School technicians, college labs and small workshops that buy from our catalogue keep asking for the same thing: a flat platform cart with a push handle that follows them by itself, so they keep both hands free. The user may carry something pocket-sized. The cart should stay 1 to 2 m away whether that person is ahead of it, behind it or beside it. We'd sell about 200 a year at roughly 4,500 dollars, so parts and labour should stay near 2,300.

It has to carry 150 kg on a clear deck of at least 650 x 500 mm, no more than 250 mm off the floor. It works on dry indoor floors with no open edges, and gets kicked and bumped. It should do at least 1.2 m/s, manage long slopes of 3 degrees and short door ramps of 1:12, and stop fully loaded within a metre on any of them. If the power fails it must stay put, yet one person must be able to push it away with a flat battery and no tools. I want an emergency stop by the handle that works even if the software hangs, and it should notice people and furniture in front and behind. Give it three hours of driving, and an overnight charge from the charger we already stock for our 25.6 V lithium packs (29.2 V, 3 A, 5.5 x 2.1 mm plug).

The grip should sit 0.9 to 1.15 m up and take a 300 N push or pull. The cart has to pass a 700 mm doorway. For delivery it must pack into 1,000 x 700 x 350 mm and weigh under 55 kg, so two people can lift it into an estate car. A tool for packing is fine. How you make it and who supplies it is up to you.

The designer's answer:

**What 150 kg on a ramp asks for**

I estimate the cart at 42 kg and carry 47 kg in the load cases, so 197 kg gross. With rolling resistance taken as 2%, level cruising needs 39 N, a 3 degree slope 140 N, and a 1:12 ramp 199 N. Starting up 3 degrees at 0.5 m/s² needs about 238 N. For a load centred from side to side, the worst wheel load is the whole gross weight on one pair: 197 × 9.81 / 2 = 966 N a wheel.

**1. Two driven wheels in front, two casters behind**

The cart steers by the difference in speed of two 170 mm wheels, so it needs no steering gear. Four driven wheels would double the motors, drivers and brakes, which the price rules out.

In-line gearmotors of this torque are about 180 long. Even at the full 700 width, with 46 mm wheels, they leave 700 − 2 × (180 + 46) = 248 between them, and the tray for driver and controller is 256 wide. Gearless hub motors keep that space free.

| Per wheel | Needs | Has |
|---|---|---|
| Level | 1.6 N m | 6 rated |
| 3 degrees, steady | 5.9 N m | 6 rated |
| 1:12, steady | 8.5 N m | 15 peak |
| Start on 3 degrees | 10.1 N m | 15 peak |

At 160 rpm the cart does 1.42 m/s. The casters are rated at 120 kg each; all the gross weight on them would be 98.5 kg each.

**2. A brake that needs power to open**

Motor braking disappears with the power. A spring-applied 16 N m brake therefore sits behind each driven wheel: 2 × 16 / 0.085 = 376 N, against the motors' peak of 353 N. One brake gives 188 N, more than the 160 N pull of a 1:12 ramp, though the cart can then swing round that wheel.

Its disc rides on a square on the turning hub. A plain hub motor has no such square, so I build the wheel round a bought stator and rotor, in turned aluminium. Bearings 6203 and 6002 carry it on a fixed C45 axle. The wheel's middle overhangs the axle block by 48: 966 × 48 = 46,400 N mm on about 390 mm³ at the flats gives 119 MPa.

For a flat battery, one recessed handle in the left side pulls both release levers by Bowden cable and locks with a quarter turn. The levers' switches then block the drives.

**3. Finding the person on every side**

A camera loses someone who walks behind it. I use a radio tag and four ultra-wideband anchors: two in nylon grip ends, two behind nylon windows in the front corners. The antennas need plastic round them, so the steel grip stops 65 short at each end.

A laser scanner looks through a 12 mm slot at each end, 130 above the floor. Four ultrasonic sensors stand above each slot.

**4. A shallow steel body without press tools**

A drawn tub would save a seam, but its tools would be spread over only 200 carts a year. The price aim decides for a laser-cut 2 mm deck on a 2 mm skirt, rolled at the corners and butt-welded. The slot leaves a loose lower band, so 8 mm square bars stiffen it against kicks.

Two 25 x 25 x 2 rails carry the deck. Half the payload, 736 N, over the worst nut hole gives 736 × 289 × 178 / 467 = 81,000 N mm. On about 920 mm³ that is 88 MPa, without help from the deck.

Four identical 4 mm brackets straddle the rails. The axle blocks share the casters' 75 x 45 hole pattern, so one bracket serves all four places.

**5. A tall handle that must lie 350 high**

A fixed grip at even the lowest allowed height cannot pack. A plain hinge at deck level puts 150 N × 780 = 117 N m from each upright on a latch; across the 30 mm tube that is 3,900 N. Instead each foot stands in a deep socket. A push tips it over the socket's upper edge, 60.5 above a lock screw, which sees 150 × 795.5 / 60.5 = 1,970 N.

With both screws out, the handle lifts 73, its feet clear the deck by 1 mm, and it folds forward about a pin in each socket. Its leads stay connected: a loop in the crossbar gives 135, and the movement needs 85.

The lift needs a slot in each upright, which parts its front and rear walls. A steel insert, plug-welded to both, carries the bending there. I estimate about 150 MPa at 300 N, to be proved by a pull test.

**6. Power that drops out safely**

The 25.6 V, 20 Ah pack holds 512 Wh. Level driving takes about 55 W at the wheels, or 79 W at 70% efficiency, plus some 45 W for brake coils and electronics: about 4.1 hours. Charging at 3 A takes about 7 hours.

One contact of the stop button cuts the main contactor and both brake coils directly; the controller only reads the other. Battery and electronics hang in separate trays, each on four M6 screws, and come down for service. Slack leads inside the electronics tray allow this.

**Making**

- Deck, brackets, sockets, trays, box: laser-cut, bent where needed. Skirt: laser-cut and rolled.
- Rails, cross members, crossbar, grip: sawn tube, drilled. Uprights: bent tube.
- Hubs, covers, stator carriers, axles, brake plates: turned, then milled or drilled. Axle blocks: milled.
- Grip ends, corner windows, display carrier: printed nylon, since no mould pays here.
- Body and handle are powder-coated after welding. Edges that hands meet are broken 0.3 first.
- Bought: motor parts, brakes, casters, battery, driver, scanners, sensors, switches and cable fittings.

**Assembly**

1. Weld and coat the body; set rivet nuts, cable saddles, release handle and sensors.
2. Build each wheel with its cover last, choosing a shim for 0.1 end play.
3. Bolt on axle blocks, brake plates and brakes; connect the release cables. With the brakes released, slide each wheel in from the side and clamp its axle.
4. Bolt on the casters.
5. Weld and coat the handle, draw in its harness, fit grip ends and box parts.
6. Lower the handle into its sockets, drive in the pins, tighten the lock screws, then the glands with the loops full.
7. Fit and connect the trays. Test every stop.

**Check against the brief**

- Following at 1 to 2 m, all round: to be tested. The tag isn't in the model yet; that it fits a pocket, battery included, is to be worked out.
- Payload 150 kg: met by calculation for a load centred from side to side, with 119 MPa in the axles and 88 in the rails against yields of about 305 and 235. All of it over one driven wheel gives 162 × 9.81 × 48 / 390 = 196 MPa in that axle, and over one rail 176; what bumps and the notch at the axle's flats add is to be worked out. With all of it over one caster, that caster bears about 150 + 47 / 4 = 162 kg and is rated at 120: missed. Both must be replaced by 200 kg casters, perhaps with larger plates than the shared bracket takes; how to fit them is to be worked out.
- Clear deck: met, about 730 x 589 with rounded corners. Height: met, 215.
- Speed: met, 1.42 m/s.
- 3 degrees: not shown, with almost no margin on rated torque and a rolling resistance I only assumed. That must be measured and motor temperature tested; if either is too high, stronger motors are needed. 1:12: met by calculation for short ramps, and motor temperature limits how long. Both sums are for a centred load. With the load over the casters the tyres bear only 231 N, so 3 degrees asks a friction of 140 / 231 = 0.61 and 1:12 one of 199 / 231 = 0.86, where the wheels would probably spin: missed. The driven wheels must bear more of such a load; how is to be worked out.
- Stop within 1 m: for a centred load the worst case, down 1:12, is 1.42² × 197 / (2 × (376 + 39 − 160)) = 0.78 m, plus 0.07 while the brakes close. To be tested, also for tyre grip. With the load over the casters the tyres bear only half the cart, 231 N; that in place of 376 gives 1.8 m even at a friction of 1: missed.
- Staying put without power: met by calculation for a centred load. With the load over the casters the braked tyres may slide on a ramp; to be tested. For this and for the missed stop, the casters need spring-applied brakes too, worked through hollow swivel pins, since a lead to the fork would twist off; their size and price are to be worked out.
- Pushing with a flat battery: met with the present release, at about 100 N to pull it and 39 N to roll the laden cart on the level, but while it is locked, nothing brakes the cart. On a ramp it could run away, so a bail squeezed against the grip must replace the lock and free all brakes only while held; its cable has to fold too, and its hand force is to be tested.
- Emergency stop independent of software: met. While a hand holds the new bail closed, the button cuts only the motors; the brakes close once the hand lets go.
- Noticing people and furniture: missed for tabletops and other objects above the sensors; the rest is to be tested. There is no bumper or drop sensor. Each end needs a pressure-sensitive bumper in the stop circuit, its travel setting the approach speed, and sensors tilted upward for tabletops, which a load would hide from the handle. That travel and the sensors' places are to be worked out.
- Kicks and bumps: to be tested.
- Three hours' driving: 4.1 estimated, to be tested. Three hours leave 512 / 3 − 79 − 45 = 47 W for the casters' brakes. Overnight charge: met, about 7 hours.
- Grip height: met, 1,015. 300 N on the grip: strength to be tested. An empty cart with its brakes on tips before that, if its weight lies midway: forward at about 412 × 238 / 1,015 = 97 N, and backward, with the casters turned forward, at about 412 × 189 / 1,015 = 77 N. That misses the 300 N; squeezing the bail first must let the cart roll under a steady hand, but a push alone must not close it, or leaning on a parked cart would free its brakes. A hard shove, or a push without the bail, can still tip it. This stays open: 300 N would need the wheels 300 × 1,015 / 412 = 739 from the weight, so the client must be asked whether it applies to an empty, braked cart.
- 700 doorway: met, 592 over the release handle.
- Packed size: met as drawn, 889 x 592 x 305, with a hex key. Bumpers and bail may add 111 in length and 45 in height.
- Mass under 55 kg: 42 estimated as drawn, to be weighed with the changes.
- Price: not costed; parts and labour must be priced against the 2,300 dollars. Two driven wheels, tool-free sheet metal and shared brackets serve it. Grinding the large cut edges by hand works against it, and so do the added brakes, bumpers and sensors.

One more trade-off: the brakes hang only 29 above the floor, so high sills are out.

I have yet to build these changes into the model that follows; all of them hold up its release.

design.py (build123d, millimetres) builds the pieces and their assembly, and ends with product, the parts list, where each made piece names the folder of its shop programs. Part 1 of 4:

FILE: design.py
"""Person-following platform cart. x runs across, +y is the drive end, -y the handle end."""

import math

from build123d import *


SIDES = (-1, 1)  # left, right
UP = (Align.CENTER, Align.CENTER, Align.MIN)
DOWN = (Align.CENTER, Align.CENTER, Align.MAX)
CLEAR = {3: 3.4, 4: 4.5, 5: 5.5, 6: 6.6, 8: 9}  # ISO 273 clearance holes
CLINCH = {3: (4.2, 6.3, 1.5), 4: (5.4, 7.9, 2), 5: (6.4, 8.7, 2)}  # shank, body, height
WELD_NUT = {6: (8, 11, 5), 8: (10.5, 14, 6.5)}  # DIN 929: pilot, flats, height
LEAD_IN = 0.5
EDGE_BREAK = 0.3  # on the cut edges of body and handle that a hand meets, before coating; left out of the solids
BEND = 3.4  # a lead's bends, in diameters
WELD_GAP, PILOT_PLAY = 0.2, 0.2
FIT_UP, RAIL_GAP = 1, 0.5  # room for the rolled skirt's scatter; the seam bridges it

# Body
LENGTH, WIDTH, CORNER = 770, 590, 50
DECK_Z, SKIRT_Z, SKIN = 215, 98, 2
UNDER_DECK, DECK_INSET = DECK_Z - SKIN, 0.5  # the deck lies on the skirt's edge
END, INSIDE_END = LENGTH / 2, LENGTH / 2 - SKIN
SCAN_Z, SCAN_SLOT, SCAN_WRAP = 130, 12, 180
WEB_XS, WEB = (-240, -80, 80, 240), 7
SONAR_XS, SONAR_Z, SONAR_D, SONAR_DEPTH = (-226, -84, 84, 226), 193, 20, 22
ARCH_R = 97
GLAND_X, GLAND_Y, GLAND_D = 115, -361, 16
GLAND_HEIGHT, GLAND_BORE, GLAND_THREAD, GLAND_SEAL = 25, 8, 8, (14, 23)  # the seal, from and to, is squeezed onto the handle's lead
RIM_BAR, REAR_RIM_TO, FRONT_RIM = 8, -150, 490  # bars behind the skirt's lower band, against kicks
CHARGE_Y, CHARGE_Z, CHARGE_D, CHARGE_DEPTH = 100, 155, 8, 13  # 5.5 x 2.1 charging jack in the left side
RELEASE_Y, RELEASE_D, RELEASE_DEPTH, RELEASE_STROKE = -157, 56, 50, 18  # the brakes' release, sunk in the left side near the handle
YOKE, YOKE_Z = (16, 6), 4 - RELEASE_DEPTH  # on the release's rod
RADOME_Z, RADOME_HEIGHT, RADOME_ARC = 130, 32, 37  # radio windows in the front corners
RADOME_WALL, RADOME_LAP, RADOME_ZS, RADOME_BOARD = 3, 7, (108, 186), (41, 156)  # the lap in degrees; the board's radius and height

# Frame under the deck
TUBE, TUBE_WALL, TUBE_R = 25, 2, 3
FRAME_Z = UNDER_DECK - TUBE
RAIL_X, RAIL_NUT_YS = 190, (-75, 60)
INNER_MEMBER, OUTER_MEMBER, MEMBER_NUT_X = 100, 315, GLAND_X
MEMBER_LENGTH = 2 * RAIL_X - TUBE
RIVET_NUT_D, RIVET_NUT_HEAD = 9, 1
PLATE = 4
BRACKET_X, BRACKET_YS, BRACKET_Z, BRACKET = 180, (-229, 238), 130, (80, 110, 78)
MOUNT, MOUNT_HOLES, MOUNT_R = (65, 95), (45, 75), 6  # top plate of a standard 100 mm caster
SCANNER_Y, SCANNER_Z, SCANNER_BODY, SCANNER_EAR = 351, 158, 38, (25, 11)
SHELF_WIDTH = 66
BRACKET_NOTCH = (11.5, 70)  # depth and length: the brake stands in one, and the wheel's leads rise through the other

# Harness under the deck
HARNESS_Z, CLIP_DROP, CLIP_EYE = 168, 20, (26, 12)
RAIL_CLIP_YS, MEMBER_CLIP_X, SHELF_CLIP_Z = (RELEASE_Y, 120, 345), 152, 177
HANDLE_LEAD, GRIP_LEAD, GRIPPED_LEAD, LEAD_CLAMP = 5, 3.5, 4.6, (12, 15, 1.6)  # the clamp's reach, width and thickness
LOOP_X, TIGHT_BEND = 15, 3.05  # where each handle lead turns back inside the crossbar; a bend across a tube, in diameters
BIGHT, BIGHT_ZS = 45, (142, 177)  # the slack that lets a tray down lies inside the electronics tray
SLEEVE, RISER_X, SLEEVE_BEND = (8.4, 9.6), 141, 14  # over each motor's leads
WHEEL_CLIP_SCREW, WHEEL_CLIP_THREAD = (-15, 38), 8
BOWDEN_X, BOWDEN, BOWDEN_WIRE, BOWDEN_BEND, ADJUSTER, ADJUSTER_CUP = 200, 5, 1.6, 44, 25, 10

# Handle
POST, POST_WALL, POST_X = 30, 1.5, RAIL_X
WEB_PLAY, REAR_PLAY, CHEEK_PLAY = 0.2, 1, 1  # the coat takes up the first; the lock screw draws the foot against the web
POST_Y = -INSIDE_END + REAR_PLAY + POST / 2
FOOT_Z, KNEE_Z, KNEE_R, LEAN = 143, 850, 200, 18
GRIP_Z, GRIP_D, GRIP_WAY, COPE = 1015, 32, 15, 9
GRIP_CAP, CAP_EDGE, CAP_WALL = 65, 2.5, 2  # each end is a flush nylon radome, painted like the tube
CAP_BORE, CAP_PLAY, CAP_SPIGOT, CAP_SCREW = 23, 0.2, 30, 22
GRIP_Y = POST_Y - (GRIP_Z - KNEE_Z) * math.tan(math.radians(LEAN))
BAR_Z, SPAN = 310, 2 * POST_X - POST
PIVOT_Z, PIVOT_D, PIVOT_SLEEVE, SLEEVE_BORE, SLEEVE_LENGTH = 235, 6, 8, 6.3, 31
LOCK_Z, LOCK_HOLE, LOCK_ACCESS, LOCK_LENGTH = 159, 7, 12, 40
FOLD_SLOT, LIFT = PIVOT_SLEEVE + 0.4, 73
FOLD_SLOT_ZS = (PIVOT_Z - LIFT, 281)
INSERT_SLOT_ZS = (FOLD_SLOT_ZS[0], PIVOT_Z + 0.5)  # the insert's slot is as long as the lift
FOOT_VENT, FOOT_VENT_AT = 3, (9, 258)
HEEL_STOP, HEEL_STOP_Z = 20, PIVOT_Z - POST / 2 - 0.5  # keeps the lifted handle from tipping back
TOOTH, TOOTH_Z, CATCH_HOLE, CATCH_Z = 6, PIVOT_Z - 12, 10, FOLD_SLOT_ZS[0] + 16  # the folded foot drops over a tooth on the heel stop
MAGNET_D, MAGNET_HEIGHT, MAGNET_STUD = 31, PIVOT_Z - POST / 2 - DECK_Z, 6  # holds the folded handle on the deck
INSERT, INSERT_LENGTH, INSERT_HEAD, INSERT_EDGE = (25, 27.8), 155, 4, 3  # the bar that fills the slotted foot
INSERT_FRONT, INSERT_REAR, TUBE_Z = POST / 2 - POST_WALL, POST / 2 - INSERT[1], FOOT_Z + INSERT_HEAD
PLUG_WELD, PLUG_WELD_ZS = 12, (203, 250, 285)  # in the tube's front wall, ground flush
REAR_WELD_ZS = (183, 207)  # plug welds in its rear wall, inside the socket, ground flush
SOCKET_WIDTH, SOCKET_DEPTH, SOCKET_WEB = POST + 2 * (CHEEK_PLAY + PLATE), POST + WEB_PLAY + REAR_PLAY, POST / 2 + WEB_PLAY
RAIL_LENGTH, RAIL_Y = 2 * INSIDE_END - SOCKET_DEPTH - PLATE - RAIL_GAP, (SOCKET_DEPTH + PLATE - RAIL_GAP) / 2  # from the socket to the front skirt
GROMMET_HOLE, BAR_WAY, BOX_WAY_Z, ACCESS_X = 16, 20, 685, 148  # cable ways that pass the plugs, and finger holes to steer them
CABLE_WAYS = {BOX_WAY_Z: GROMMET_HOLE, BAR_Z: BAR_WAY}
GRIP_FEED_Z = 715  # the grip's lead leaves the box by a way of its own in the left upright

# Control box
SHEET = 1.5
BOX_Z, BOX_HEIGHT, BOX_LIP = 725, 154, 15
BOX_GAP = (1.5, 32)  # open seam at the upper corners
BOX_TOP, BOX_DEPTH = BOX_Z + BOX_HEIGHT / 2, POST - SHEET
BOX_REAR = POST_Y - POST / 2
BUTTON_Y = BOX_REAR + BOX_DEPTH / 2
WINDOW, WINDOW_R, WINDOW_Z, WINDOW_RIM = (125, 75), 8, 703, 5
VENT = (6, 8)
VENTS = [(x, z) for x in (-148, -131, -114) for z in (773, 785)] + [(x, 787) for x in (90, 102, 134, 146)]
STOP_X, STOP_D, STOP_STROKE = 100, 16, 4
ROCKER_X, ROCKER = 141, (27, 12)  # for the usual 27.2 x 12.2 cut-out
MODE_X, MODE_D = -127, 12
LID_SCREWS = (150, BOX_HEIGHT - 18)
BUSHES, BUSH_LENGTH = (160, 56), 10
CARRIER, CARRIER_RIB = (172, 72, 3), 3
DISPLAY, DISPLAY_HOLES = (80, 62, 8), (68, 50)

# Hub motor: z runs outward along the axle from the middle of the tyre
WHEEL_X, WHEEL_D, TYRE_WIDTH = 257.5, 170, 46
AXLE_Y, AXLE_Z = BRACKET_YS[1], WHEEL_D / 2
RIM_D, LIP_D, LIP = 136, 142, 3
MOUTH = TYRE_WIDTH / 2
SHELL_FLOOR, SHELL_END, BOSS_D, SHELL_RELIEF = -22, -41, 48, 104
INNER_BEARING, OUTER_BEARING, CASTER_BEARING = (17, 24.4, 40, 12), (15, 20.4, 32, 9), (8, 12.5, 22, 7)  # 6203, 6002, 608
SEAT_GRIP, PRESS = 0.025, 0.05  # interference on the diameter; the outer rings turn under the load, and are tight (N7)
JOURNAL_PLAY, SHIM, END_PLAY = 0.01, 0.5, 0.1  # the inner rings stand still, and slide on (g6); the shim is chosen for the end play
BOND = 0.1  # play on the diameter for retaining compound
SEAL_D, SEAL_WIDTH, SEAL_GRIP = 30, 5, 0.2
RING_BORE, RING_D, RING_HEIGHT, ENCODER_CHIP, ENCODER_GAP = 72, 81, 2.5, 1.1, 0.5  # 60 pole pairs, 4 long
ROTOR_D, ROTOR_FROM, ROTOR_LENGTH, MAGNETS = 110, -16, 32, 30
STATOR_D, STATOR_BORE, STACK_FROM, STACK, TEETH, WINDING_HEAD = 98, 68, -10, 24, 27, 5
STATOR_PIN, STATOR_PIN_LENGTH = 3, 12  # lies half in the carrier and half in the stator, under a tooth
BOARD_SPACER, THERMISTOR, THERMISTOR_R, THERMISTOR_TOOTH, THERMISTOR_PADS = 7, (4.5, 2.4, 1.4), 42, 2, 46
SPIGOT, SPIGOT_BORE, SPIGOT_PLAY = 5, 100, 0.06
GROOVE_D, GROOVE_FROM, GROOVE_WIDTH, CORD = 107.7, 19.5, 2, 1.5
COVER_FACE, COVER_STEP, COVER_STEP_D, COVER_END, COVER_NOSE_D = 27, 29, 96, 36, 16
COVER_PCD, COVER_SCREWS, COVER_CLOCK, COVER_THREAD = 120, 6, 6, 12
AXLE_FROM, AXLE_TO, AXLE_D, AXLE_BORE, AXLE_BORE_TO = -90, 31.5, 16.95, 8, -4
BLOCK_LENGTH = 59
FLATS, FLATS_TO = 14, BRACKET_X + BLOCK_LENGTH / 2 - WHEEL_X  # the upper flat's shoulder stops on the block
COLLAR_D, HUB_FROM, HUB_TO, HUB_BORE, HUB_D = 23, 6, 22, 20, 32
LEAD_SLOT_AT, LEAD_SLOT, POTTING = -12, 18, 12
LEADS = {"yellow": (2.2, -2.1, -0.8), "green": (2.2, 0, -2.4), "blue": (2.2, 2.1, -0.8), "black": (3, 0, 1.9)}  # diameter, and place in the axle's bore
KEY, KEY_LENGTH, KEY_AT, KEY_DEPTH, HUB_KEYWAY = 6, 14, 14.5, 3.5, 12.8  # DIN 6885 key for a 20 mm shaft
CUP_BORE, CUP_FLANGE_D, CUP_FLANGE, CUP_HOLE, CUP_HOLE_R = 56, 71, 2, 10, 22
HALL_RS, HALL_ARC, HALL_SCREW_R, HALL_SCREW_ANGLE, HALL_THREAD, HALL_PADS_Y = (27, 48.5), 52, 31, 38, 9, 30
HALL_SCREWS = [(s * HALL_SCREW_R * math.sin(math.radians(HALL_SCREW_ANGLE)), HALL_SCREW_R * math.cos(math.radians(HALL_SCREW_ANGLE))) for s in SIDES]
BLOCK_FLANGE, BLOCK_PILLAR, BLOCK_SLOT, CLAMP_GAP, BLOCK_THREAD = 12, 46, 17.1, 0.5, 14
CLAMP, CLAMP_X, CLAMP_HOLES = (44, 50, 8), 7, (26, 31)

# Spring-applied brake round the shell's boss, behind the wheel
BRAKE_D, BRAKE_LENGTH, BRAKE_BORE, BRAKE_FLANGE, BRAKE_Z = 112, 17, 58, 8, FLATS_TO + PLATE
BRAKE_PCD, BRAKE_SCREWS, BRAKE_CLOCK = 100, 3, 30  # the screws' tips miss the axle block
BRAKE_LEAD, BRAKE_LEAD_AT, BRAKE_NIPPLE = 4, (-29, 19), 6
DISC_D, DISC_FROM, DISC_WIDTH = 88, 11.6, 3.3
SQUARE, SQUARE_D, SQUARE_FROM, SQUARE_TO, SQUARE_PLAY = 50, 56, -33, -26.5, 0.2  # on the boss, it drives the disc; a 45 degree cone leads it in
LEVER, LEVER_FROM, LEVER_R, LEVER_Z, LEVER_PIN = (10, 3), 50, HARNESS_Z - AXLE_Z, 5, 23
LEVER_SWING = round(math.degrees(math.asin(RELEASE_STROKE / LEVER_R)), 1)
PLATE_D, PLATE_BORE, PILOT_HEIGHT, PILOT_BORE, PILOT_FIT = 110, 19, 2.5, 52, 0.04  # the plate's pilot centres the brake
DOWEL, DOWEL_LENGTH, DOWEL_DEPTH, DOWEL_FIT, PLATE_DOWELS = 5, 12, 8.5, 0.02, [(s * 20, 37) for s in SIDES]  # tight in the block, free in the plate
PLATE_SCREWS, PLATE_THREAD = [(s * 9, 17.5) for s in SIDES], 10

# Caster
CASTER_D, CASTER_WIDTH, CASTER_CENTRE_D, CASTER_RIBS, CASTER_HUB, TREAD_CROWN = 100, 32, 76, 18, 36, 6
TRAIL, SWIVEL, FORK_INSIDE, FORK_SHEET, CROWN_Z, CASTER_GRIP = 40, -24, 40, 3, 114, 0.1

# Trays and what they carry
TRAY_Z, TRAY_TOP = 102, FRAME_Z - RIVET_NUT_HEAD
TRAY_FLOOR = TRAY_Z + SHEET
CORNER_RELIEF = 2 * SHEET + 1
BAY_WIDTH, BAY_YS, BAY_WALL = 330, (-140, 85), 45
PAN_WIDTH, PAN_YS, PAN_WALL = 256, (115, 300), 82
FLANGE_EDGE = 12
BATTERY, BATTERY_Y, PAD, PAD_R, PAD_PITCH = (260, 160, 80), -53, (250, 30, 2), 4, 110
FOAM, FOAM_X, FOAM_SQUEEZE = (40, 30, 8), 106, 2.6  # drawn at its free thickness, into battery and strap
BATTERY_Z = TRAY_FLOOR + PAD[2]
END_PAD, END_PAD_Z, END_GAP = (24, 30, FOAM[2]), 128, BATTERY_Y - BATTERY[1] / 2 - BAY_YS[0] - SHEET  # foam before and behind the battery, drawn likewise
BATTERY_STOP, BATTERY_STOP_X, BATTERY_STOP_HOLES = (26, 46, 41), 118, (19.5, 38.5)
BATTERY_STOP_Y = BATTERY_Y + BATTERY[1] / 2 + END_GAP
BATTERY_PORTS = {"plus": (-95, 120), "minus": (105, 170), "logic": (-22, 152), "charge": (-118, CHARGE_Z)}  # x, z
STRAP_SCREW_X, STRAP_TOP = 148, BATTERY_Z + BATTERY[2] + FOAM[2] - FOAM_SQUEEZE
POWER_Y, FUSE_X, CONTACTOR_X, POWER_BASE, POWER_HOLES, TERMINAL_Z = 58, -35, 45, (60, 42, 3), [(-24, -15.5), (24, 15.5)], 120
FUSE_HEIGHT, CONTACTOR_HEIGHT = 26, 40
PAN_Y, DRIVER_X, DRIVER, DRIVER_HOLES, DRIVER_ROW, DRIVER_TOP = 207, 65, (97, 150, 5), (80, 138), 40, 18
TRIM, TRIM_Z, TRIM_XS, TRIM_Y = (96, 24), 163, (-65, 65), AXLE_Y
LINK_FUSE, LINK_FUSE_AT, LINK_EAR, LINK_Z = (30, 10, 16), (75, 125), -21, 116  # beside the driver's plus terminal

# Boards
BOARD = 1.6
CONTROLLER, CONTROLLER_X, CONTROLLER_HOLES, STANDOFF = (110, 140), -65, (50, 130), 8
SOCKET_ROW = 54
CONTROLLER_SOCKETS = {  # x, y
    **{name: (x, -SOCKET_ROW) for name, x in {"rear sonar": -38, "handle data": -24, "rear scanner": -10, "stop loop": 7, "coil": 22, "supply": 35}.items()},
    **{name: (x, SOCKET_ROW) for name, x in {"front sonar": -42, "front anchors": -28, "front scanner": -14, "left brake": 2.5, "right brake": 20.5, "driver": 40.5}.items()},
    "charger": (-46, -12)}
ANCHOR, ANCHOR_NECK, ANCHOR_HOLES, ANCHOR_SOCKET_Y = (70, 28), (16.5, 20), [(-14, 10.8), (22, 0)], 6
GRIP_BOARD, GRIP_BOARD_HOLE, GRIP_RADIO_X = (88, 25), (32.5, 0), -33
ANCHOR_BOSS, ANCHOR_PILOT = 5.5, (1.7, 5.6)


def bent_section(plane, path, thickness):
    """Section of bent sheet about its middle line; the inside radius is one thickness."""
    with BuildSketch(plane) as section:
        with BuildLine():
            FilletPolyline(*path, radius=1.5 * thickness)
        trace(line_width=thickness)
    return section.sketch


def turned_section(points):
    """Half section of a round piece, as (diameter, z) corners."""
    with BuildSketch(Plane.XZ) as section:
        Polygon(*[(d / 2, z) for d, z in points], align=None)
    return section.sketch


def tube_section(plane, size, wall):
    with BuildSketch(plane) as section:
        RectangleRounded(size, size, TUBE_R)
        RectangleRounded(size - 2 * wall, size - 2 * wall, TUBE_R - wall, mode=Mode.SUBTRACT)
    return section.sketch


def tapped_hole(d, pitch, thread):
    """A blind tapped hole down from z = 0: the thread, then the tap drill and its point."""
    core, depth = d - pitch, thread + 3 * pitch
    with BuildPart() as hole:
        revolve(turned_section([(0, 0), (d, 0), (d, -thread), (core, -thread), (core, -depth), (0, -depth - 0.18 * core)]))
    return hole.part


def sector(inner, outer, half_angle):
    """Part of a ring, to both sides of +x."""
    with BuildSketch() as part:
        Circle(outer)
        Circle(inner, mode=Mode.SUBTRACT)
        reach = outer + 1
        Polygon((0, 0), *[(reach, s * reach * math.tan(math.radians(half_angle))) for s in SIDES], align=None, mode=Mode.INTERSECT)
    return part.sketch


def facing(origin, z, x=(1, 0, 0)):
    return Plane(origin, x_dir=x, z_dir=z).location


# ---------------------------------------------------------------- body

FRONT_CORNERS = [Location((s * (WIDTH / 2 - CORNER), END - CORNER, 0), (0, 0, 90 - 45 * s)) for s in SIDES]  # x runs out along the diagonal


def make_deck():
    with BuildPart() as deck:
        with BuildSketch():
            RectangleRounded(WIDTH - 2 * DECK_INSET, LENGTH - 2 * DECK_INSET, CORNER - DECK_INSET)
            with Locations(*[(s * POST_X, -INSIDE_END) for s in SIDES]):
                Rectangle(SOCKET_WIDTH + 2 * WELD_GAP, 2 * SOCKET_DEPTH + WELD_GAP, mode=Mode.SUBTRACT)
                Rectangle(HEEL_STOP + 2 * WELD_GAP, 2 * (SOCKET_DEPTH + PLATE + WELD_GAP), mode=Mode.SUBTRACT)
            with Locations(*[(s * GLAND_X, GLAND_Y) for s in SIDES]):
                Circle(GLAND_D / 2 + 0.15, mode=Mode.SUBTRACT)
        extrude(amount=SKIN)
    return deck.part


def make_skirt():
    """One strip, rolled at the four corners and butt-welded on the left side; two tabs close the deck's notches."""
    with BuildPart() as skirt:
        with BuildSketch(Plane.XY.offset(SKIRT_Z)):
            RectangleRounded(WIDTH, LENGTH, CORNER)
            RectangleRounded(WIDTH - 2 * SKIN, LENGTH - 2 * SKIN, CORNER - SKIN, mode=Mode.SUBTRACT)
            with Locations((-WIDTH / 2, 0)):
                Rectangle(4 * SKIN, 2 * WELD_GAP, mode=Mode.SUBTRACT)  # seam
        extrude(amount=UNDER_DECK - SKIRT_Z)
        with Locations(*[(s * POST_X, SKIN / 2 - END, UNDER_DECK) for s in SIDES]):
            Box(SOCKET_WIDTH - 2 * FIT_UP, SKIN, SKIN, align=UP)
        with BuildSketch(Plane.XY.offset(SCAN_Z)):
            with Locations((0, -END)):
                Rectangle(WIDTH + 2, 2 * SCAN_WRAP)
            with Locations((0, END)):
                Rectangle(2 * WEB_XS[-1], 4 * SKIN)  # front scanner slot
            with Locations(*[(x, 0) for x in WEB_XS]):
                Rectangle(WEB, LENGTH + 2 * SKIN, mode=Mode.SUBTRACT)
        extrude(amount=SCAN_SLOT / 2, both=True, mode=Mode.SUBTRACT)
        with BuildSketch(Plane.YZ):
            with Locations((AXLE_Y, AXLE_Z)):
                Circle(ARCH_R)
        extrude(amount=WIDTH, both=True, mode=Mode.SUBTRACT)
        with BuildSketch(Plane.XZ):
            with Locations(*[(x, SONAR_Z) for x in SONAR_XS]):
                Circle(SONAR_D / 2 + 0.15)
        extrude(amount=END, both=True, mode=Mode.SUBTRACT)
        with BuildSketch(Plane.XZ):
            with Locations(*[(s * POST_X, LOCK_Z) for s in SIDES]):
                Circle(LOCK_ACCESS / 2)
        extrude(amount=END, mode=Mode.SUBTRACT)
        opening = sector(CORNER - 2 * SKIN, CORNER + SKIN, RADOME_ARC)
        for corner in FRONT_CORNERS:
            extrude(corner * Pos(0, 0, RADOME_Z) * opening, amount=RADOME_HEIGHT / 2, both=True, mode=Mode.SUBTRACT)
        with BuildSketch(Plane.YZ):
            with Locations((CHARGE_Y, CHARGE_Z)):
                Circle(CHARGE_D / 2 + 0.15)
            with Locations((RELEASE_Y, HARNESS_Z)):
                Circle(RELEASE_D / 2 + 0.15)
        extrude(amount=-WIDTH, mode=Mode.SUBTRACT)
    return skirt.part


RIM_INSET = SKIN + WELD_GAP / 2 + RIM_BAR / 2  # of the bars' middle, from the skirt's outside
RIM_X = WIDTH / 2 - SKIN - FIT_UP - RIM_BAR / 2  # of the rear bar's legs


def make_rear_rim():
    x, y = RIM_X, RIM_INSET - END
    with BuildPart() as rim:
        with BuildSketch():
            with BuildLine():
                FilletPolyline((-x, REAR_RIM_TO), (-x, y), (x, y), (x, REAR_RIM_TO), radius=CORNER - RIM_INSET)
            trace(line_width=RIM_BAR)
        extrude(amount=RIM_BAR / 2, both=True)
    return rim.part


def make_front_rim():
    with BuildPart() as rim:
        Box(FRONT_RIM, RIM_BAR, RIM_BAR)
    return rim.part


def make_rail():
    with BuildPart() as rail:
        extrude(tube_section(Plane.XZ, TUBE, TUBE_WALL), amount=RAIL_LENGTH / 2, both=True)
        with Locations(*[(0, y - RAIL_Y, 0) for y in RAIL_NUT_YS + RAIL_CLIP_YS]):
            Cylinder(RIVET_NUT_D / 2, TUBE, align=DOWN, mode=Mode.SUBTRACT)
    return rail.part


def make_cross_member():
    with BuildPart() as member:
        extrude(tube_section(Plane.YZ, TUBE, TUBE_WALL), amount=MEMBER_LENGTH / 2, both=True)
        with Locations(*[(s * x, 0) for s in SIDES for x in (MEMBER_NUT_X, MEMBER_CLIP_X)]):
            Cylinder(RIVET_NUT_D / 2, TUBE, align=DOWN, mode=Mode.SUBTRACT)
    return member.part


def make_wheel_bracket():
    """A channel that straddles the rail; it takes a caster or an axle block, and a leg anchors the brake's release cable."""
    width, length, height = BRACKET
    leg, floor = (length - PLATE) / 2, PLATE / 2
    with BuildPart() as bracket:
        extrude(bent_section(Plane.YZ, [(-leg, height), (-leg, floor), (leg, floor), (leg, height)], PLATE), amount=width / 2, both=True)
        chamfer(bracket.edges().filter_by(Axis.Y).group_by(Axis.Z)[-1], 8)
        with Locations((RAIL_X - BRACKET_X, 0, FRAME_Z - BRACKET_Z)):
            Box(TUBE + 2 * WELD_GAP, length, TUBE, align=UP, mode=Mode.SUBTRACT)
        with BuildSketch():
            with GridLocations(width, 0, 2, 1):
                RectangleRounded(2 * BRACKET_NOTCH[0], BRACKET_NOTCH[1], PLATE)
        extrude(amount=PLATE, mode=Mode.SUBTRACT)
        with GridLocations(*MOUNT_HOLES, 2, 2):
            Hole((WELD_NUT[8][0] + PILOT_PLAY) / 2)
        with Locations(Plane.XZ * Pos(BOWDEN_X - BRACKET_X, HARNESS_Z - BRACKET_Z)):
            Hole(CLEAR[6] / 2)
    return bracket.part


def make_handle_socket():
    """A channel round the upright's foot; its cheeks rise through the deck as the pivot lugs."""
    cheek, back = (SOCKET_WIDTH - PLATE) / 2, SOCKET_WEB + PLATE / 2
    rear, lug_r = SOCKET_WEB - SOCKET_DEPTH, SOCKET_WEB
    with BuildPart() as socket:
        extrude(bent_section(Plane.XY.offset(FOOT_Z), [(-cheek, rear), (-cheek, back), (cheek, back), (cheek, rear)], PLATE), amount=UNDER_DECK - PLATE - FOOT_Z)
        with BuildSketch(*[Plane.YZ.offset(s * cheek) for s in SIDES]):
            with BuildLine():
                relief = lug_r - 2 * PLATE
                Polyline((-lug_r, PIVOT_Z), (rear, DECK_Z), (rear, UNDER_DECK - PLATE), (relief, UNDER_DECK - PLATE))
                ThreePointArc((relief, UNDER_DECK - PLATE), (relief - PLATE / 2, UNDER_DECK - PLATE / 2), (relief, UNDER_DECK))
                Polyline((relief, UNDER_DECK), (lug_r, UNDER_DECK), (lug_r, PIVOT_Z))
                ThreePointArc((lug_r, PIVOT_Z), (0, PIVOT_Z + lug_r), (-lug_r, PIVOT_Z))
            make_face()
        extrude(amount=PLATE / 2, both=True)
        with Locations((0, back, FOOT_Z)):
            Box(HEEL_STOP, PLATE, HEEL_STOP_Z - FOOT_Z, align=UP)
            Box(TOOTH, PLATE, TOOTH_Z - FOOT_Z, align=UP)
        with Locations(Plane.YZ * Pos(0, PIVOT_Z)):
            Hole(PIVOT_D / 2)
        with Locations(Plane.XZ * Pos(0, LOCK_Z)):
            Hole((WELD_NUT[6][0] + PILOT_PLAY) / 2)
    return socket.part


def make_socket_floor():
    with BuildPart() as floor:
        with BuildSketch():
            Rectangle(SOCKET_WIDTH + PLATE, SOCKET_DEPTH + 2 * PLATE, align=(Align.CENTER, Align.MIN))
            fillet(vertices().group_by(Axis.Y)[-1], 6)
            with Locations((0, SOCKET_DEPTH / 2)):
                Circle(4, mode=Mode.SUBTRACT)  # drain
        extrude(amount=PLATE)
    return floor.part


def make_scanner_shelf():
    leg = OUTER_MEMBER + TUBE / 2 + SKIN / 2 - SCANNER_Y
    with BuildPart() as shelf:
        extrude(bent_section(Plane.YZ, [(leg, UNDER_DECK - 8 - SCANNER_Z), (leg, SKIN / 2), (SCANNER_BODY / 2, SKIN / 2)], SKIN), amount=SHELF_WIDTH / 2, both=True)
        fillet(shelf.edges().filter_by(Axis.Z).group_by(Axis.Y)[-1], 4)
        with Locations(*[(s * SCANNER_EAR[0], s * SCANNER_EAR[1]) for s in SIDES]):
            Hole(CLINCH[3][0] / 2)
        with Locations(Plane.XZ * Pos(0, SHELF_CLIP_Z - SCANNER_Z)):
            Hole(RIVET_NUT_D / 2)
    return shelf.part


# ---------------------------------------------------------------- trays

UNIT_NUTS = [(x + dx, POWER_Y + dy) for x in (FUSE_X, CONTACTOR_X) for dx, dy in POWER_HOLES]
STOP_NUTS = [(s * BATTERY_STOP_X, BATTERY_STOP_Y + y) for s in SIDES for y in BATTERY_STOP_HOLES]
BAY_NUTS = {5: [(s * STRAP_SCREW_X, BATTERY_Y) for s in SIDES], 4: UNIT_NUTS + STOP_NUTS}
DRIVER_NUTS = [(DRIVER_X + p.position.X, PAN_Y + p.position.Y) for p in GridLocations(*DRIVER_HOLES, 2, 2)]
STANDOFFS = [(CONTROLLER_X + p.position.X, PAN_Y + p.position.Y) for p in GridLocations(*CONTROLLER_HOLES, 3, 2)]
LINK_NUT = (LINK_FUSE_AT[0] + LINK_EAR, LINK_FUSE_AT[1])
BAY_SCREWS = [(s * RAIL_X, y) for s in SIDES for y in RAIL_NUT_YS]
PAN_SCREWS = [(s * MEMBER_NUT_X, y) for s in SIDES for y in (INNER_MEMBER, OUTER_MEMBER)]
TRIM_PLANES = [Plane((x, y, TRIM_Z), x_dir=(1, 0, 0), z_dir=(0, way, 0)) for x, y, way in
               [(TRIM_XS[0], PAN_YS[0] + SHEET / 2, 1), (TRIM_XS[1], PAN_YS[0] + SHEET / 2, 1), (TRIM_XS[0], PAN_YS[1] - SHEET / 2, -1)]]
TRIM_PLANES += [Plane((s * (PAN_WIDTH - SHEET) / 2, TRIM_Y, TRIM_Z), x_dir=(0, 1, 0), z_dir=(-s, 0, 0)) for s in SIDES]


def make_battery_tray():
    floor, flange, wall, edge = TRAY_Z + SHEET / 2, TRAY_TOP - SHEET / 2, (BAY_WIDTH - SHEET) / 2, RAIL_X + FLANGE_EDGE
    rear, front = BAY_YS[0] + SHEET / 2, BAY_YS[1] - SHEET / 2
    with BuildPart() as tray:
        hat = [(-edge, flange), (-wall, flange), (-wall, floor), (wall, floor), (wall, flange), (edge, flange)]
        extrude(bent_section(Plane.XZ.offset(-sum(BAY_YS) / 2), hat, SHEET), amount=(BAY_YS[1] - BAY_YS[0]) / 2 - CORNER_RELIEF, both=True)
        ends = [(rear, TRAY_Z + BAY_WALL), (rear, floor), (front, floor), (front, TRAY_Z + BAY_WALL)]
        extrude(bent_section(Plane.YZ, ends, SHEET), amount=BAY_WIDTH / 2 - CORNER_RELIEF, both=True)
        with BuildSketch():
            with Locations(*BAY_SCREWS):
                Circle(CLEAR[6] / 2 + 0.2)
            for d, places in BAY_NUTS.items():
                with Locations(*places):
                    Circle(CLINCH[d][0] / 2)
        extrude(amount=DECK_Z, mode=Mode.SUBTRACT)
    return tray.part


def make_electronics_tray():
    floor, flange, wall = TRAY_Z + SHEET / 2, TRAY_TOP - SHEET / 2, (PAN_WIDTH - SHEET) / 2
    rear, front = PAN_YS[0] + SHEET / 2, PAN_YS[1] - SHEET / 2
    with BuildPart() as tray:
        hat = [(INNER_MEMBER - FLANGE_EDGE, flange), (rear, flange), (rear, floor), (front, floor), (front, flange), (OUTER_MEMBER + FLANGE_EDGE, flange)]
        extrude(bent_section(Plane.YZ, hat, SHEET), amount=PAN_WIDTH / 2 - CORNER_RELIEF, both=True)
        sides = [(-wall, TRAY_Z + PAN_WALL), (-wall, floor), (wall, floor), (wall, TRAY_Z + PAN_WALL)]
        extrude(bent_section(Plane.XZ.offset(-sum(PAN_YS) / 2), sides, SHEET), amount=(PAN_YS[1] - PAN_YS[0]) / 2 - CORNER_RELIEF, both=True)
        with BuildSketch():
            with Locations(*PAN_SCREWS):
                Circle(CLEAR[6] / 2 + 0.2)
            with Locations(*DRIVER_NUTS):
                Circle(CLINCH[4][0] / 2)
            with Locations(*STANDOFFS, LINK_NUT):
                Circle(CLINCH[3][0] / 2)
            with Locations((0, OUTER_MEMBER + FLANGE_EDGE)):
                RectangleRounded(2 * RIVET_NUT_D, 2 * RIVET_NUT_D, 2)  # passes the clip on the scanner's shelf
        extrude(amount=DECK_Z, mode=Mode.SUBTRACT)
        with BuildSketch(*TRIM_PLANES):
            SlotOverall(*TRIM)
        extrude(amount=SHEET, both=True, mode=Mode.SUBTRACT)
    return tray.part


def make_battery_strap():
    foot, top, leg, edge = SHEET / 2, STRAP_TOP - TRAY_FLOOR + SHEET / 2, BATTERY[0] / 2 + 2.5, STRAP_SCREW_X + 10
    with BuildPart() as strap:
        extrude(bent_section(Plane.XZ, [(-edge, foot), (-leg, foot), (-leg, top), (leg, top), (leg, foot), (edge, foot)], SHEET), amount=PAD[1] / 2, both=True)
        ends = strap.edges().filter_by(Axis.Z).group_by(Axis.X)
        fillet(ends[0] + ends[-1], 5)
        with GridLocations(2 * STRAP_SCREW_X, 0, 2, 1):
            Hole(CLEAR[6] / 2)
    return strap.part


def make_battery_stop():
    """An angle before the battery; its padded face lies on y = 0."""
    width, foot, height = BATTERY_STOP
    with BuildPart() as stop:
        extrude(bent_section(Plane.YZ, [(PLATE / 2, height), (PLATE / 2, PLATE / 2), (foot, PLATE / 2)], PLATE), amount=width / 2, both=True)
        fillet(stop.edges().filter_by(Axis.Z).group_by(Axis.Y)[-1] + stop.edges().filter_by(Axis.Y).group_by(Axis.Z)[-1], PAD_R)
        with Locations(*[(0, y) for y in BATTERY_STOP_HOLES]):
            Hole(CLEAR[4] / 2)
    return stop.part


def make_pad(size):
    with BuildPart() as pad:
        with BuildSketch():
            RectangleRounded(*size[:2], PAD_R)
        extrude(amount=size[2])
    return pad.part


def make_battery_pad():
    return make_pad(PAD)


def make_strap_pad():
    return make_pad(FOAM)


def make_end_pad():
    return make_pad(END_PAD)


# ---------------------------------------------------------------- handle

UPRIGHT_TOP = (GRIP_Z - KNEE_Z) / math.cos(math.radians(LEAN)) - COPE  # from the knee to the coped end
FRONT_HOLES = {LOCK_Z: LOCK_HOLE, CATCH_Z: CATCH_HOLE, **dict.fromkeys(PLUG_WELD_ZS, PLUG_WELD)}
REAR_HOLES = {LOCK_Z: LOCK_ACCESS, **dict.fromkeys(REAR_WELD_ZS, PLUG_WELD)}  # the lock screw's head passes the wall, and bears on the insert
CAP_SCREW_X = WIDTH / 2 - GRIP_CAP - CAP_SCREW
CAP_ANCHOR = facing((0, BOARD, GRIP_CAP - CAP_WALL - 0.5 - GRIP_BOARD[0] / 2), (0, -1, 0), (0, 0, -1))
RADOME_ANCHOR = facing((RADOME_BOARD[0], 0, RADOME_BOARD[1]), (-1, 0, 0), (0, 0, 1))


def make_right_upright():
    top = (-UPRIGHT_TOP * math.sin(math.radians(LEAN)), KNEE_Z + UPRIGHT_TOP * math.cos(math.radians(LEAN)))
    with BuildPart() as upright:
        with BuildLine(Plane.YZ) as path:
            FilletPolyline((0, TUBE_Z), (0, KNEE_Z), top, radius=KNEE_R)
        sweep(tube_section(Plane.XY.offset(TUBE_Z), POST, POST_WALL), path=path.line)
        with BuildSketch(Plane.YZ):
            with Locations((GRIP_Y - POST_Y, GRIP_Z)):
                Circle(GRIP_D / 2)
            SlotCenterPoint((0, sum(FOLD_SLOT_ZS) / 2), (0, FOLD_SLOT_ZS[1]), FOLD_SLOT)
        extrude(amount=POST, both=True, mode=Mode.SUBTRACT)
        with BuildSketch(Plane.YZ):
            for z, d in CABLE_WAYS.items():
                with Locations((0, z)):
                    Circle(d / 2)
        extrude(amount=-POST, mode=Mode.SUBTRACT)
        with BuildSketch(Plane.YZ):
            with Locations(FOOT_VENT_AT):
                Circle(FOOT_VENT / 2)
        extrude(amount=POST, mode=Mode.SUBTRACT)
        with BuildSketch(Plane.XZ):
            for z, d in FRONT_HOLES.items():
                with Locations((0, z)):
                    Circle(d / 2)
        extrude(amount=-POST, mode=Mode.SUBTRACT)
        with BuildSketch(Plane.XZ):
            for z, d in REAR_HOLES.items():
                with Locations((0, z)):
                    Circle(d / 2)
        extrude(amount=POST, mode=Mode.SUBTRACT)
    return upright.part


def make_left_upright():
    with BuildPart() as upright:
        add(make_right_upright())
        mirror(about=Plane.YZ, mode=Mode.REPLACE)
        with BuildSketch(Plane.YZ):
            with Locations((0, GRIP_FEED_Z)):
                Circle(GROMMET_HOLE / 2)
        extrude(amount=POST, mode=Mode.SUBTRACT)
    return upright.part


def make_foot_insert():
    """It carries a push on the grip past the slot, and the lock screw's squeeze. It goes in until its head meets the tube's end, and is plug-welded
    to the front and the rear wall, which the slot parts. The 1 mm at each side and 0.7 behind take the tube's scatter and its seam, which lies in a side wall."""
    with BuildPart() as insert:
        with BuildSketch() as section:
            with Locations((0, INSERT_REAR)):
                Rectangle(*INSERT, align=(Align.CENTER, Align.MIN))
            chamfer(section.vertices().group_by(Axis.Y)[-1], INSERT_EDGE)
        extrude(amount=INSERT_LENGTH)
        with Locations((0, INSERT_FRONT, INSERT_HEAD)):
            Box(POST, POST_WALL, INSERT_LENGTH, align=(Align.CENTER, Align.MIN, Align.MIN), mode=Mode.SUBTRACT)
        chamfer(insert.faces().sort_by(Axis.Z)[-1].edges().sort_by(Axis.Y)[-1], 2 * LEAD_IN)
        with BuildSketch(Plane.YZ * Pos(0, -FOOT_Z)):
            SlotCenterPoint((0, sum(INSERT_SLOT_ZS) / 2), (0, INSERT_SLOT_ZS[1]), FOLD_SLOT)
        extrude(amount=POST, both=True, mode=Mode.SUBTRACT)
        with BuildSketch(Plane.XZ):
            with Locations((0, CATCH_Z - FOOT_Z)):
                Circle(CATCH_HOLE / 2)
        extrude(amount=-POST, mode=Mode.SUBTRACT)
        with Locations(Plane.XZ * Pos(0, LOCK_Z - FOOT_Z)):
            Hole(LOCK_HOLE / 2)
    return insert.part


def make_pivot_sleeve():
    return make_sleeve(SLEEVE_BORE, PIVOT_SLEEVE, SLEEVE_LENGTH)


def make_grip():
    with BuildPart() as grip:
        with BuildSketch(Plane.YZ):
            Circle(GRIP_D / 2)
            Circle(GRIP_D / 2 - POST_WALL, mode=Mode.SUBTRACT)
        extrude(amount=WIDTH / 2 - GRIP_CAP, both=True)
        with GridLocations(2 * POST_X, 0, 2, 1):
            Cylinder(GRIP_WAY / 2, GRIP_D, align=DOWN, mode=Mode.SUBTRACT)  # vents and cable ways into the uprights
        with BuildSketch(Plane.XZ.rotated((-LEAN, 0, 0))):
            with GridLocations(2 * CAP_SCREW_X, 0, 2, 1):
                Circle(CLEAR[3] / 2)
        extrude(amount=-GRIP_D, mode=Mode.SUBTRACT)
    return grip.part


def make_grip_cap():
    """The grip's end, a radome on a long spigot. Its board slides in on edge, over a rib and under a lip, so that the antenna stands upright, 51 from the steel."""
    spigot, inside = GRIP_D - 2 * (POST_WALL + CAP_PLAY), GRIP_CAP - CAP_WALL
    hole, screw = CAP_ANCHOR * Pos(*GRIP_BOARD_HOLE), facing((0, GRIP_D / 2, -CAP_SCREW), (0, 1, 0))
    with BuildPart() as cap:
        revolve(turned_section([(0, GRIP_CAP), (GRIP_D, GRIP_CAP), (GRIP_D, 0), (spigot, 0), (spigot, LEAD_IN - CAP_SPIGOT), (spigot - 1, -CAP_SPIGOT), (0, -CAP_SPIGOT)]))
        fillet(cap.edges().group_by(Axis.Z)[-1], CAP_EDGE)
        with BuildSketch(Plane.XY.offset(inside)):
            Circle(CAP_BORE / 2)
            with Locations((0, BOARD + CAP_PLAY)):
                Rectangle(GRIP_BOARD[1] + 3 * CAP_PLAY, 5, align=(Align.CENTER, Align.MAX))
            with Locations((0, BOARD)):
                Rectangle(ANCHOR_BOSS, CAP_BORE, align=(Align.CENTER, Align.MIN), mode=Mode.SUBTRACT)
        extrude(amount=-inside - CAP_SPIGOT, mode=Mode.SUBTRACT)
        with Locations((0, -CAP_PLAY, inside)):
            Box(10, 2, 2.5, align=(Align.CENTER, Align.MAX, Align.MAX))
        with Locations(hole):
            Cylinder(ANCHOR_PILOT[0] / 2, ANCHOR_PILOT[1], align=DOWN, mode=Mode.SUBTRACT)
            Cylinder(ANCHOR_BOSS / 2, GRIP_D, align=UP, mode=Mode.SUBTRACT)  # way for the board's screw and its driver
        with Locations(screw):
            Cylinder(1.15, 11.5, align=DOWN, mode=Mode.SUBTRACT)
    return cap.part


def make_crossbar():
    with BuildPart() as bar:
        extrude(tube_section(Plane.YZ, POST, POST_WALL), amount=SPAN / 2, both=True)
        with GridLocations(2 * GLAND_X, 0, 2, 1):
            Cylinder(GROMMET_HOLE / 2, POST, align=DOWN, mode=Mode.SUBTRACT)
        with BuildSketch(Plane.XZ):
            with GridLocations(2 * ACCESS_X, 0, 2, 1):
                Circle(BAR_WAY / 2)
        extrude(amount=-POST, mode=Mode.SUBTRACT)
    return bar.part


def make_control_box():
    """A lipped channel between the uprights; its rear face lies on y = 0."""
    rear, front, top = SHEET / 2, BOX_DEPTH - SHEET / 2, (BOX_HEIGHT - SHEET) / 2
    lip = BOX_HEIGHT / 2 - BOX_LIP
    with BuildPart() as box:
        extrude(bent_section(Plane.YZ, [(front, -lip), (front, -top), (rear, -top), (rear, top), (front, top), (front, lip)], SHEET), amount=SPAN / 2, both=True)
        with Locations(*[(s * SPAN / 2, BOX_DEPTH / 2, BOX_HEIGHT / 2) for s in SIDES]):
            Box(2 * BOX_GAP[0], BOX_DEPTH, BOX_GAP[1], align=DOWN, mode=Mode.SUBTRACT)
        with BuildSketch(Plane.XZ):
            with Locations((0, WINDOW_Z - BOX_Z)):
                RectangleRounded(*WINDOW, WINDOW_R)
            with Locations(*[(x, z - BOX_Z) for x, z in VENTS]):
                RectangleRounded(*VENT, 1.5)
        extrude(amount=-SHEET, mode=Mode.SUBTRACT)
        with BuildSketch(Plane.XZ.offset(-BOX_DEPTH)):
            with GridLocations(*LID_SCREWS, 3, 2):
                Circle(CLINCH[3][0] / 2)
        extrude(amount=SHEET, mode=Mode.SUBTRACT)
        with BuildSketch(Plane((0, BOX_DEPTH / 2, BOX_HEIGHT / 2))):
            with Locations((STOP_X, 0)):
                Circle(STOP_D / 2 + 0.1)  # IEC 60947-5-1 hole for a 16 mm button
            with Locations((ROCKER_X, 0)):
                Rectangle(ROCKER[0] + 0.2, ROCKER[1] + 0.2)
            with Locations((MODE_X, 0)):
                Circle(MODE_D / 2 + 0.1)
        extrude(amount=-SHEET, mode=Mode.SUBTRACT)
    return box.part


def make_box_lid():
    """Closes the box toward the deck, and carries the magnet"""
    with BuildPart() as lid:
        with BuildSketch():
            RectangleRounded(SPAN - 5, BOX_HEIGHT - 2, 2)
            Circle(CLEAR[4] / 2, mode=Mode.SUBTRACT)
            with GridLocations(*LID_SCREWS, 3, 2):
                Circle(CLEAR[3] / 2 + 0.1, mode=Mode.SUBTRACT)
        extrude(amount=SHEET)
    return lid.part


WINDOW_PLAY = 0.2


def make_window():
    """Lies flush in its opening; the rim is bonded behind the sheet."""
    with BuildPart() as window:
        with BuildSketch():
            RectangleRounded(WINDOW[0] + 2 * WINDOW_RIM, WINDOW[1] + 2 * WINDOW_RIM, WINDOW_R + WINDOW_RIM)
        extrude(amount=-SHEET)
        with BuildSketch():
            RectangleRounded(WINDOW[0] - 2 * WINDOW_PLAY, WINDOW[1] - 2 * WINDOW_PLAY, WINDOW_R - WINDOW_PLAY)
        extrude(amount=SHEET)
    return window.part


def make_display_carrier():
    """The display hangs under it."""
    length, width, thickness = CARRIER
    with BuildPart() as carrier:
        with BuildSketch():
            RectangleRounded(length, width, 6)
            RectangleRounded(50, 36, 6, mode=Mode.SUBTRACT)
        extrude(amount=thickness)
        with BuildSketch(Plane.XY.offset(thickness)):
            with GridLocations(0, width - 2, 1, 2):
                Rectangle(length - 12, 2)
        extrude(amount=CARRIER_RIB)
        with Locations(*GridLocations(*BUSHES, 2, 2), *GridLocations(*DISPLAY_HOLES, 2, 2)):
            Hole(CLEAR[3] / 2)
    return carrier.part


def make_radome():
    """Bonded into a front corner of the skirt, it fills the opening there, and carries an upright anchor board behind it."""
    inside = CORNER - SKIN
    holes = [RADOME_ANCHOR * Pos(x, y) for x, y in ANCHOR_HOLES]
    with BuildPart() as radome:
        with BuildSketch(Plane.XY.offset(RADOME_Z)):
            add(sector(inside - 1, CORNER, RADOME_ARC))
            Rectangle(2 * CORNER + 2, 2 * (inside * math.sin(math.radians(RADOME_ARC)) - 0.3), mode=Mode.INTERSECT)
        extrude(amount=RADOME_HEIGHT / 2 - 0.3, both=True)
        extrude(Pos(0, 0, RADOME_ZS[0]) * sector(inside - RADOME_WALL, inside - BOND / 2, RADOME_ARC + RADOME_LAP), amount=RADOME_ZS[1] - RADOME_ZS[0])
        with Locations(*holes):
            Cylinder(ANCHOR_BOSS / 2, 4.5, align=DOWN)
            Cylinder(ANCHOR_PILOT[0] / 2, ANCHOR_PILOT[1], align=DOWN, mode=Mode.SUBTRACT)
    return radome.part


# ---------------------------------------------------------------- drive wheel

INNER_BEARING_Z, SHOULDER_Z, HALL_Z = -MOUTH - INNER_BEARING[3], MOUTH - END_PLAY - SHIM, STACK_FROM - BOARD_SPACER
RING_Z = HALL_Z - BOARD - ENCODER_CHIP - ENCODER_GAP - RING_HEIGHT
COVER_HOLES = [(p.position.X, p.position.Y) for p in PolarLocations(COVER_PCD / 2, COVER_SCREWS, COVER_CLOCK)]
SHELL_OUTSIDE = [(RIM_D - 2, MOUTH), (RIM_D, MOUTH - 1), (RIM_D, -MOUTH), (LIP_D - 1, -MOUTH), (LIP_D, -MOUTH - LEAD_IN)]

SHELL_BACK = [(BOSS_D - 2, SHELL_END), (BOSS_D, SHELL_END + 1), (BOSS_D, SQUARE_FROM - (SQUARE_D - BOSS_D) / 2), (SQUARE_D, SQUARE_FROM),
              (SQUARE_D, -MOUTH - LIP), (LIP_D - 1, -MOUTH - LIP), (LIP_D, -MOUTH - LIP + LEAD_IN)]
SHELL_INSIDE = [(ROTOR_D + 1.5, MOUTH), (ROTOR_D + BOND, MOUTH - 1.2), (ROTOR_D + BOND, ROTOR_FROM), (SHELL_RELIEF, ROTOR_FROM), (SHELL_RELIEF, SHELL_FLOOR),
                (RING_D + BOND, SHELL_FLOOR), (RING_D + BOND, RING_Z), (INNER_BEARING[2] + 1, RING_Z), (INNER_BEARING[2] - SEAT_GRIP, RING_Z - LEAD_IN),
                (INNER_BEARING[2] - SEAT_GRIP, INNER_BEARING_Z), (SEAL_D, INNER_BEARING_Z), (SEAL_D, SHELL_END + LEAD_IN), (SEAL_D + 1, SHELL_END)]
SPIGOT_D = ROTOR_D + BOND - SPIGOT_PLAY
COVER_RIM = [(SPIGOT_D - 1, MOUTH - SPIGOT), (SPIGOT_D, MOUTH - SPIGOT + LEAD_IN), (SPIGOT_D, MOUTH), (LIP_D - 1, MOUTH), (LIP_D, MOUTH + LEAD_IN)]
COVER_OUTSIDE = [(COVER_NOSE_D - 2, COVER_END + 1), (COVER_NOSE_D, COVER_END), (BOSS_D - 8, COVER_END), (BOSS_D - 2, COVER_END - 3), (BOSS_D, COVER_STEP),
                 (COVER_STEP_D - 8, COVER_STEP), (COVER_STEP_D, COVER_FACE), (LIP_D - 3, COVER_FACE), (LIP_D, COVER_FACE - 1.5)]
COVER_INSIDE = [(SPIGOT_BORE, MOUTH - SPIGOT), (SPIGOT_BORE, MOUTH), (OUTER_BEARING[2] + 1, MOUTH), (OUTER_BEARING[2] - SEAT_GRIP, MOUTH + LEAD_IN),
                (OUTER_BEARING[2] - SEAT_GRIP, MOUTH + OUTER_BEARING[3]), (26, MOUTH + OUTER_BEARING[3]), (26, MOUTH + OUTER_BEARING[3] + 1)]
AXLE_LONG_END = [(AXLE_D - 2, AXLE_FROM), (AXLE_D, AXLE_FROM + 1), (AXLE_D, INNER_BEARING_Z - 1), (INNER_BEARING[0] - JOURNAL_PLAY, INNER_BEARING_Z),
                 (INNER_BEARING[0] - JOURNAL_PLAY, -MOUTH), (COLLAR_D - 1, -MOUTH), (COLLAR_D, -MOUTH + LEAD_IN)]
AXLE_SHORT_END = [(OUTER_BEARING[0] - 1, AXLE_TO), (OUTER_BEARING[0] - JOURNAL_PLAY, AXLE_TO - LEAD_IN), (OUTER_BEARING[0] - JOURNAL_PLAY, SHOULDER_Z),
                  (HUB_BORE - 1, SHOULDER_Z), (HUB_BORE + PRESS, SHOULDER_Z - LEAD_IN), (HUB_BORE + PRESS, HUB_FROM), (COLLAR_D, HUB_FROM)]
CUP_OUTSIDE = [(STATOR_BORE - 1, STACK_FROM), (STATOR_BORE - BOND, STACK_FROM + LEAD_IN), (STATOR_BORE - BOND, STACK_FROM + STACK), (CUP_FLANGE_D, STACK_FROM + STACK)]
CUP_BACK = [(HUB_D - 1, HUB_TO), (HUB_D, HUB_TO - LEAD_IN), (HUB_D, STACK_FROM + STACK + CUP_FLANGE), (CUP_FLANGE_D, STACK_FROM + STACK + CUP_FLANGE)]
CUP_INSIDE = [(CUP_BORE + 1, STACK_FROM), (CUP_BORE, STACK_FROM + LEAD_IN), (CUP_BORE, HUB_FROM), (HUB_BORE + 1, HUB_FROM), (HUB_BORE, HUB_FROM + LEAD_IN), (HUB_BORE, HUB_TO)]
CUP_HOLES = [(p.position.X, p.position.Y) for p in PolarLocations(CUP_HOLE_R, 6)]


def make_hub_shell():
    with BuildPart() as shell:
        revolve(turned_section(SHELL_OUTSIDE + SHELL_BACK[::-1] + SHELL_INSIDE[::-1]))
        with BuildSketch(Plane.XY.offset(SQUARE_TO)):
            Circle(SQUARE_D)
            Rectangle(SQUARE, SQUARE, mode=Mode.SUBTRACT)
        extrude(amount=SHELL_END - SQUARE_TO, mode=Mode.SUBTRACT)
        hole = tapped_hole(4, 0.7, COVER_THREAD)
        with Locations(*[(x, y, MOUTH) for x, y in COVER_HOLES]):
            add(hole, mode=Mode.SUBTRACT)
    return shell.part


def make_hub_cover():
    with BuildPart() as cover:
        revolve(turned_section(COVER_RIM + COVER_OUTSIDE[::-1] + [(0, COVER_OUTSIDE[0][1]), (0, COVER_INSIDE[-1][1])] + COVER_INSIDE[::-1]))
        groove_to = GROOVE_FROM + GROOVE_WIDTH
        revolve(turned_section([(GROOVE_D, GROOVE_FROM), (ROTOR_D + 1, GROOVE_FROM), (ROTOR_D + 1, groove_to), (GROOVE_D, groove_to)]), mode=Mode.SUBTRACT)
        with Locations(*COVER_HOLES):
            Hole(CLEAR[4] / 2)
    return cover.part


def make_axle():
    """Hollow as far as the slot through which the motor's leads come in."""
    bore = [(0, AXLE_BORE_TO + 0.18 * AXLE_BORE), (AXLE_BORE, AXLE_BORE_TO), (AXLE_BORE, AXLE_FROM + LEAD_IN), (AXLE_BORE + 1, AXLE_FROM)]
    with BuildPart() as axle:
        revolve(turned_section(AXLE_LONG_END + AXLE_SHORT_END[::-1] + [(0, AXLE_TO)] + bore))
        with Locations(*[(0, s * FLATS, FLATS_TO) for s in SIDES]):
            Box(2 * AXLE_D, FLATS, FLATS_TO - AXLE_FROM, align=DOWN, mode=Mode.SUBTRACT)
        with BuildSketch(Plane.ZX.offset(1)):
            with Locations((LEAD_SLOT_AT, 0)):
                SlotOverall(LEAD_SLOT, AXLE_BORE - 1)
        extrude(amount=COLLAR_D, mode=Mode.SUBTRACT)
        with BuildSketch(Plane.ZX.offset(HUB_BORE / 2 - KEY_DEPTH)):
            with Locations((KEY_AT, 0)):
                SlotOverall(KEY_LENGTH, KEY)
        extrude(amount=KEY, mode=Mode.SUBTRACT)
    return axle.part


def make_stator_carrier():
    with BuildPart() as cup:
        revolve(turned_section(CUP_OUTSIDE + CUP_BACK[::-1] + CUP_INSIDE[::-1]))
        with Locations((0, HUB_KEYWAY / 2, HUB_FROM)):
            Box(KEY, HUB_KEYWAY, HUB_TO - HUB_FROM, align=UP, mode=Mode.SUBTRACT)
        with Locations(*CUP_HOLES):
            Hole(CUP_HOLE / 2)
        with Locations((STATOR_BORE / 2, 0, STACK_FROM)):
            Cylinder((STATOR_PIN + BOND) / 2, STATOR_PIN_LENGTH, align=UP, mode=Mode.SUBTRACT)
        hole = tapped_hole(3, 0.5, HALL_THREAD)
        with Locations(*[Location((x, y, STACK_FROM), (180, 0, 0)) for x, y in HALL_SCREWS]):
            add(hole, mode=Mode.SUBTRACT)
    return cup.part


BLOCK_TOP, BLOCK_FOOT = BRACKET_Z - AXLE_Z, -FLATS / 2 + CLAMP_GAP
CLAMP_SCREWS = [(CLAMP_X + p.position.X, p.position.Y) for p in GridLocations(*CLAMP_HOLES, 2, 2)]


def make_axle_block():
    """The axle's upper flat bears in the slot; the origin lies on the axle."""
    with BuildPart() as block:
        with Locations((0, 0, BLOCK_TOP)):
            Box(BLOCK_LENGTH, MOUNT[1], BLOCK_FLANGE, align=DOWN)
            Box(BLOCK_LENGTH, BLOCK_PILLAR, BLOCK_TOP - BLOCK_FOOT, align=DOWN)
        fillet(block.edges().filter_by(Axis.Z).group_by(Axis.Z)[-1].filter_by(lambda e: abs(e.center().Y) > BLOCK_PILLAR), MOUNT_R)
        Box(BLOCK_LENGTH, BLOCK_SLOT, FLATS, mode=Mode.SUBTRACT)
        chamfer(block.edges().filter_by(Axis.X).group_by(Axis.Z)[0], LEAD_IN)
        with GridLocations(*MOUNT_HOLES, 2, 2):
            Hole(CLEAR[8] / 2)
        hole = tapped_hole(6, 1, BLOCK_THREAD)
        with Locations(*[Location((x, y, BLOCK_FOOT), (180, 0, 0)) for x, y in CLAMP_SCREWS]):
            add(hole, mode=Mode.SUBTRACT)
        hole = tapped_hole(4, 0.7, PLATE_THREAD)
        with Locations(*[facing((BLOCK_LENGTH / 2, y, z), (1, 0, 0), (0, 1, 0)) for y, z in PLATE_SCREWS]):
            add(hole, mode=Mode.SUBTRACT)
        with Locations(*[facing((BLOCK_LENGTH / 2, y, z), (1, 0, 0), (0, 1, 0)) for y, z in PLATE_DOWELS]):
            Cylinder((DOWEL - DOWEL_FIT) / 2, DOWEL_DEPTH + 1, align=DOWN, mode=Mode.SUBTRACT)
            Cylinder(DOWEL / 2 - 0.1, DOWEL_DEPTH + 2, align=DOWN, mode=Mode.SUBTRACT)
            Cone(DOWEL / 2 - 1, DOWEL / 2 + LEAD_IN, 1 + LEAD_IN, align=DOWN, mode=Mode.SUBTRACT)
        hole = tapped_hole(4, 0.7, WHEEL_CLIP_THREAD)
        with Locations(facing((-BLOCK_LENGTH / 2, *WHEEL_CLIP_SCREW), (-1, 0, 0), (0, 1, 0))):
            add(hole, mode=Mode.SUBTRACT)
    return block.part


def make_clamp_plate():
    with BuildPart() as plate:
        with BuildSketch():
            RectangleRounded(*CLAMP[:2], 5)
            with GridLocations(*CLAMP_HOLES, 2, 2):
                Circle(CLEAR[6] / 2, mode=Mode.SUBTRACT)
        extrude(amount=CLAMP[2])
    return plate.part


BRAKE_HOLES = [(p.position.X, p.position.Y) for p in PolarLocations(BRAKE_PCD / 2, BRAKE_SCREWS, BRAKE_CLOCK)]
PILOT_D, PILOT_TOP = BRAKE_BORE - PILOT_FIT, PLATE + PILOT_HEIGHT
PLATE_OUTSIDE = [(PILOT_D - 1, PILOT_TOP), (PILOT_D, PILOT_TOP - LEAD_IN), (PILOT_D, PLATE), (PLATE_D - 1, PLATE), (PLATE_D, PLATE - LEAD_IN), (PLATE_D, 0)]
PLATE_INSIDE = [(PILOT_BORE, PILOT_TOP), (PILOT_BORE, PLATE), (PLATE_BORE + 2, PLATE), (PLATE_BORE, PLATE - 1), (PLATE_BORE, 0)]


def make_brake_plate():
    """Two dowels set it on the axle block's end and take the brake's torque; its pilot centres the brake. The axle passes with 1 mm all round."""
    with BuildPart() as plate:
        revolve(turned_section(PLATE_OUTSIDE + PLATE_INSIDE[::-1]))
        for places, d in ((PLATE_SCREWS, CLEAR[4]), (PLATE_DOWELS, DOWEL + DOWEL_FIT), (BRAKE_HOLES, 4), ([BRAKE_LEAD_AT], BRAKE_NIPPLE + 1)):
            with Locations(*places):
                Hole(d / 2)
        with Locations(*PLATE_DOWELS):
            Cone(DOWEL / 2 + LEAD_IN, DOWEL / 2 - 1, 1 + LEAD_IN, align=UP, mode=Mode.SUBTRACT)
    return plate.part
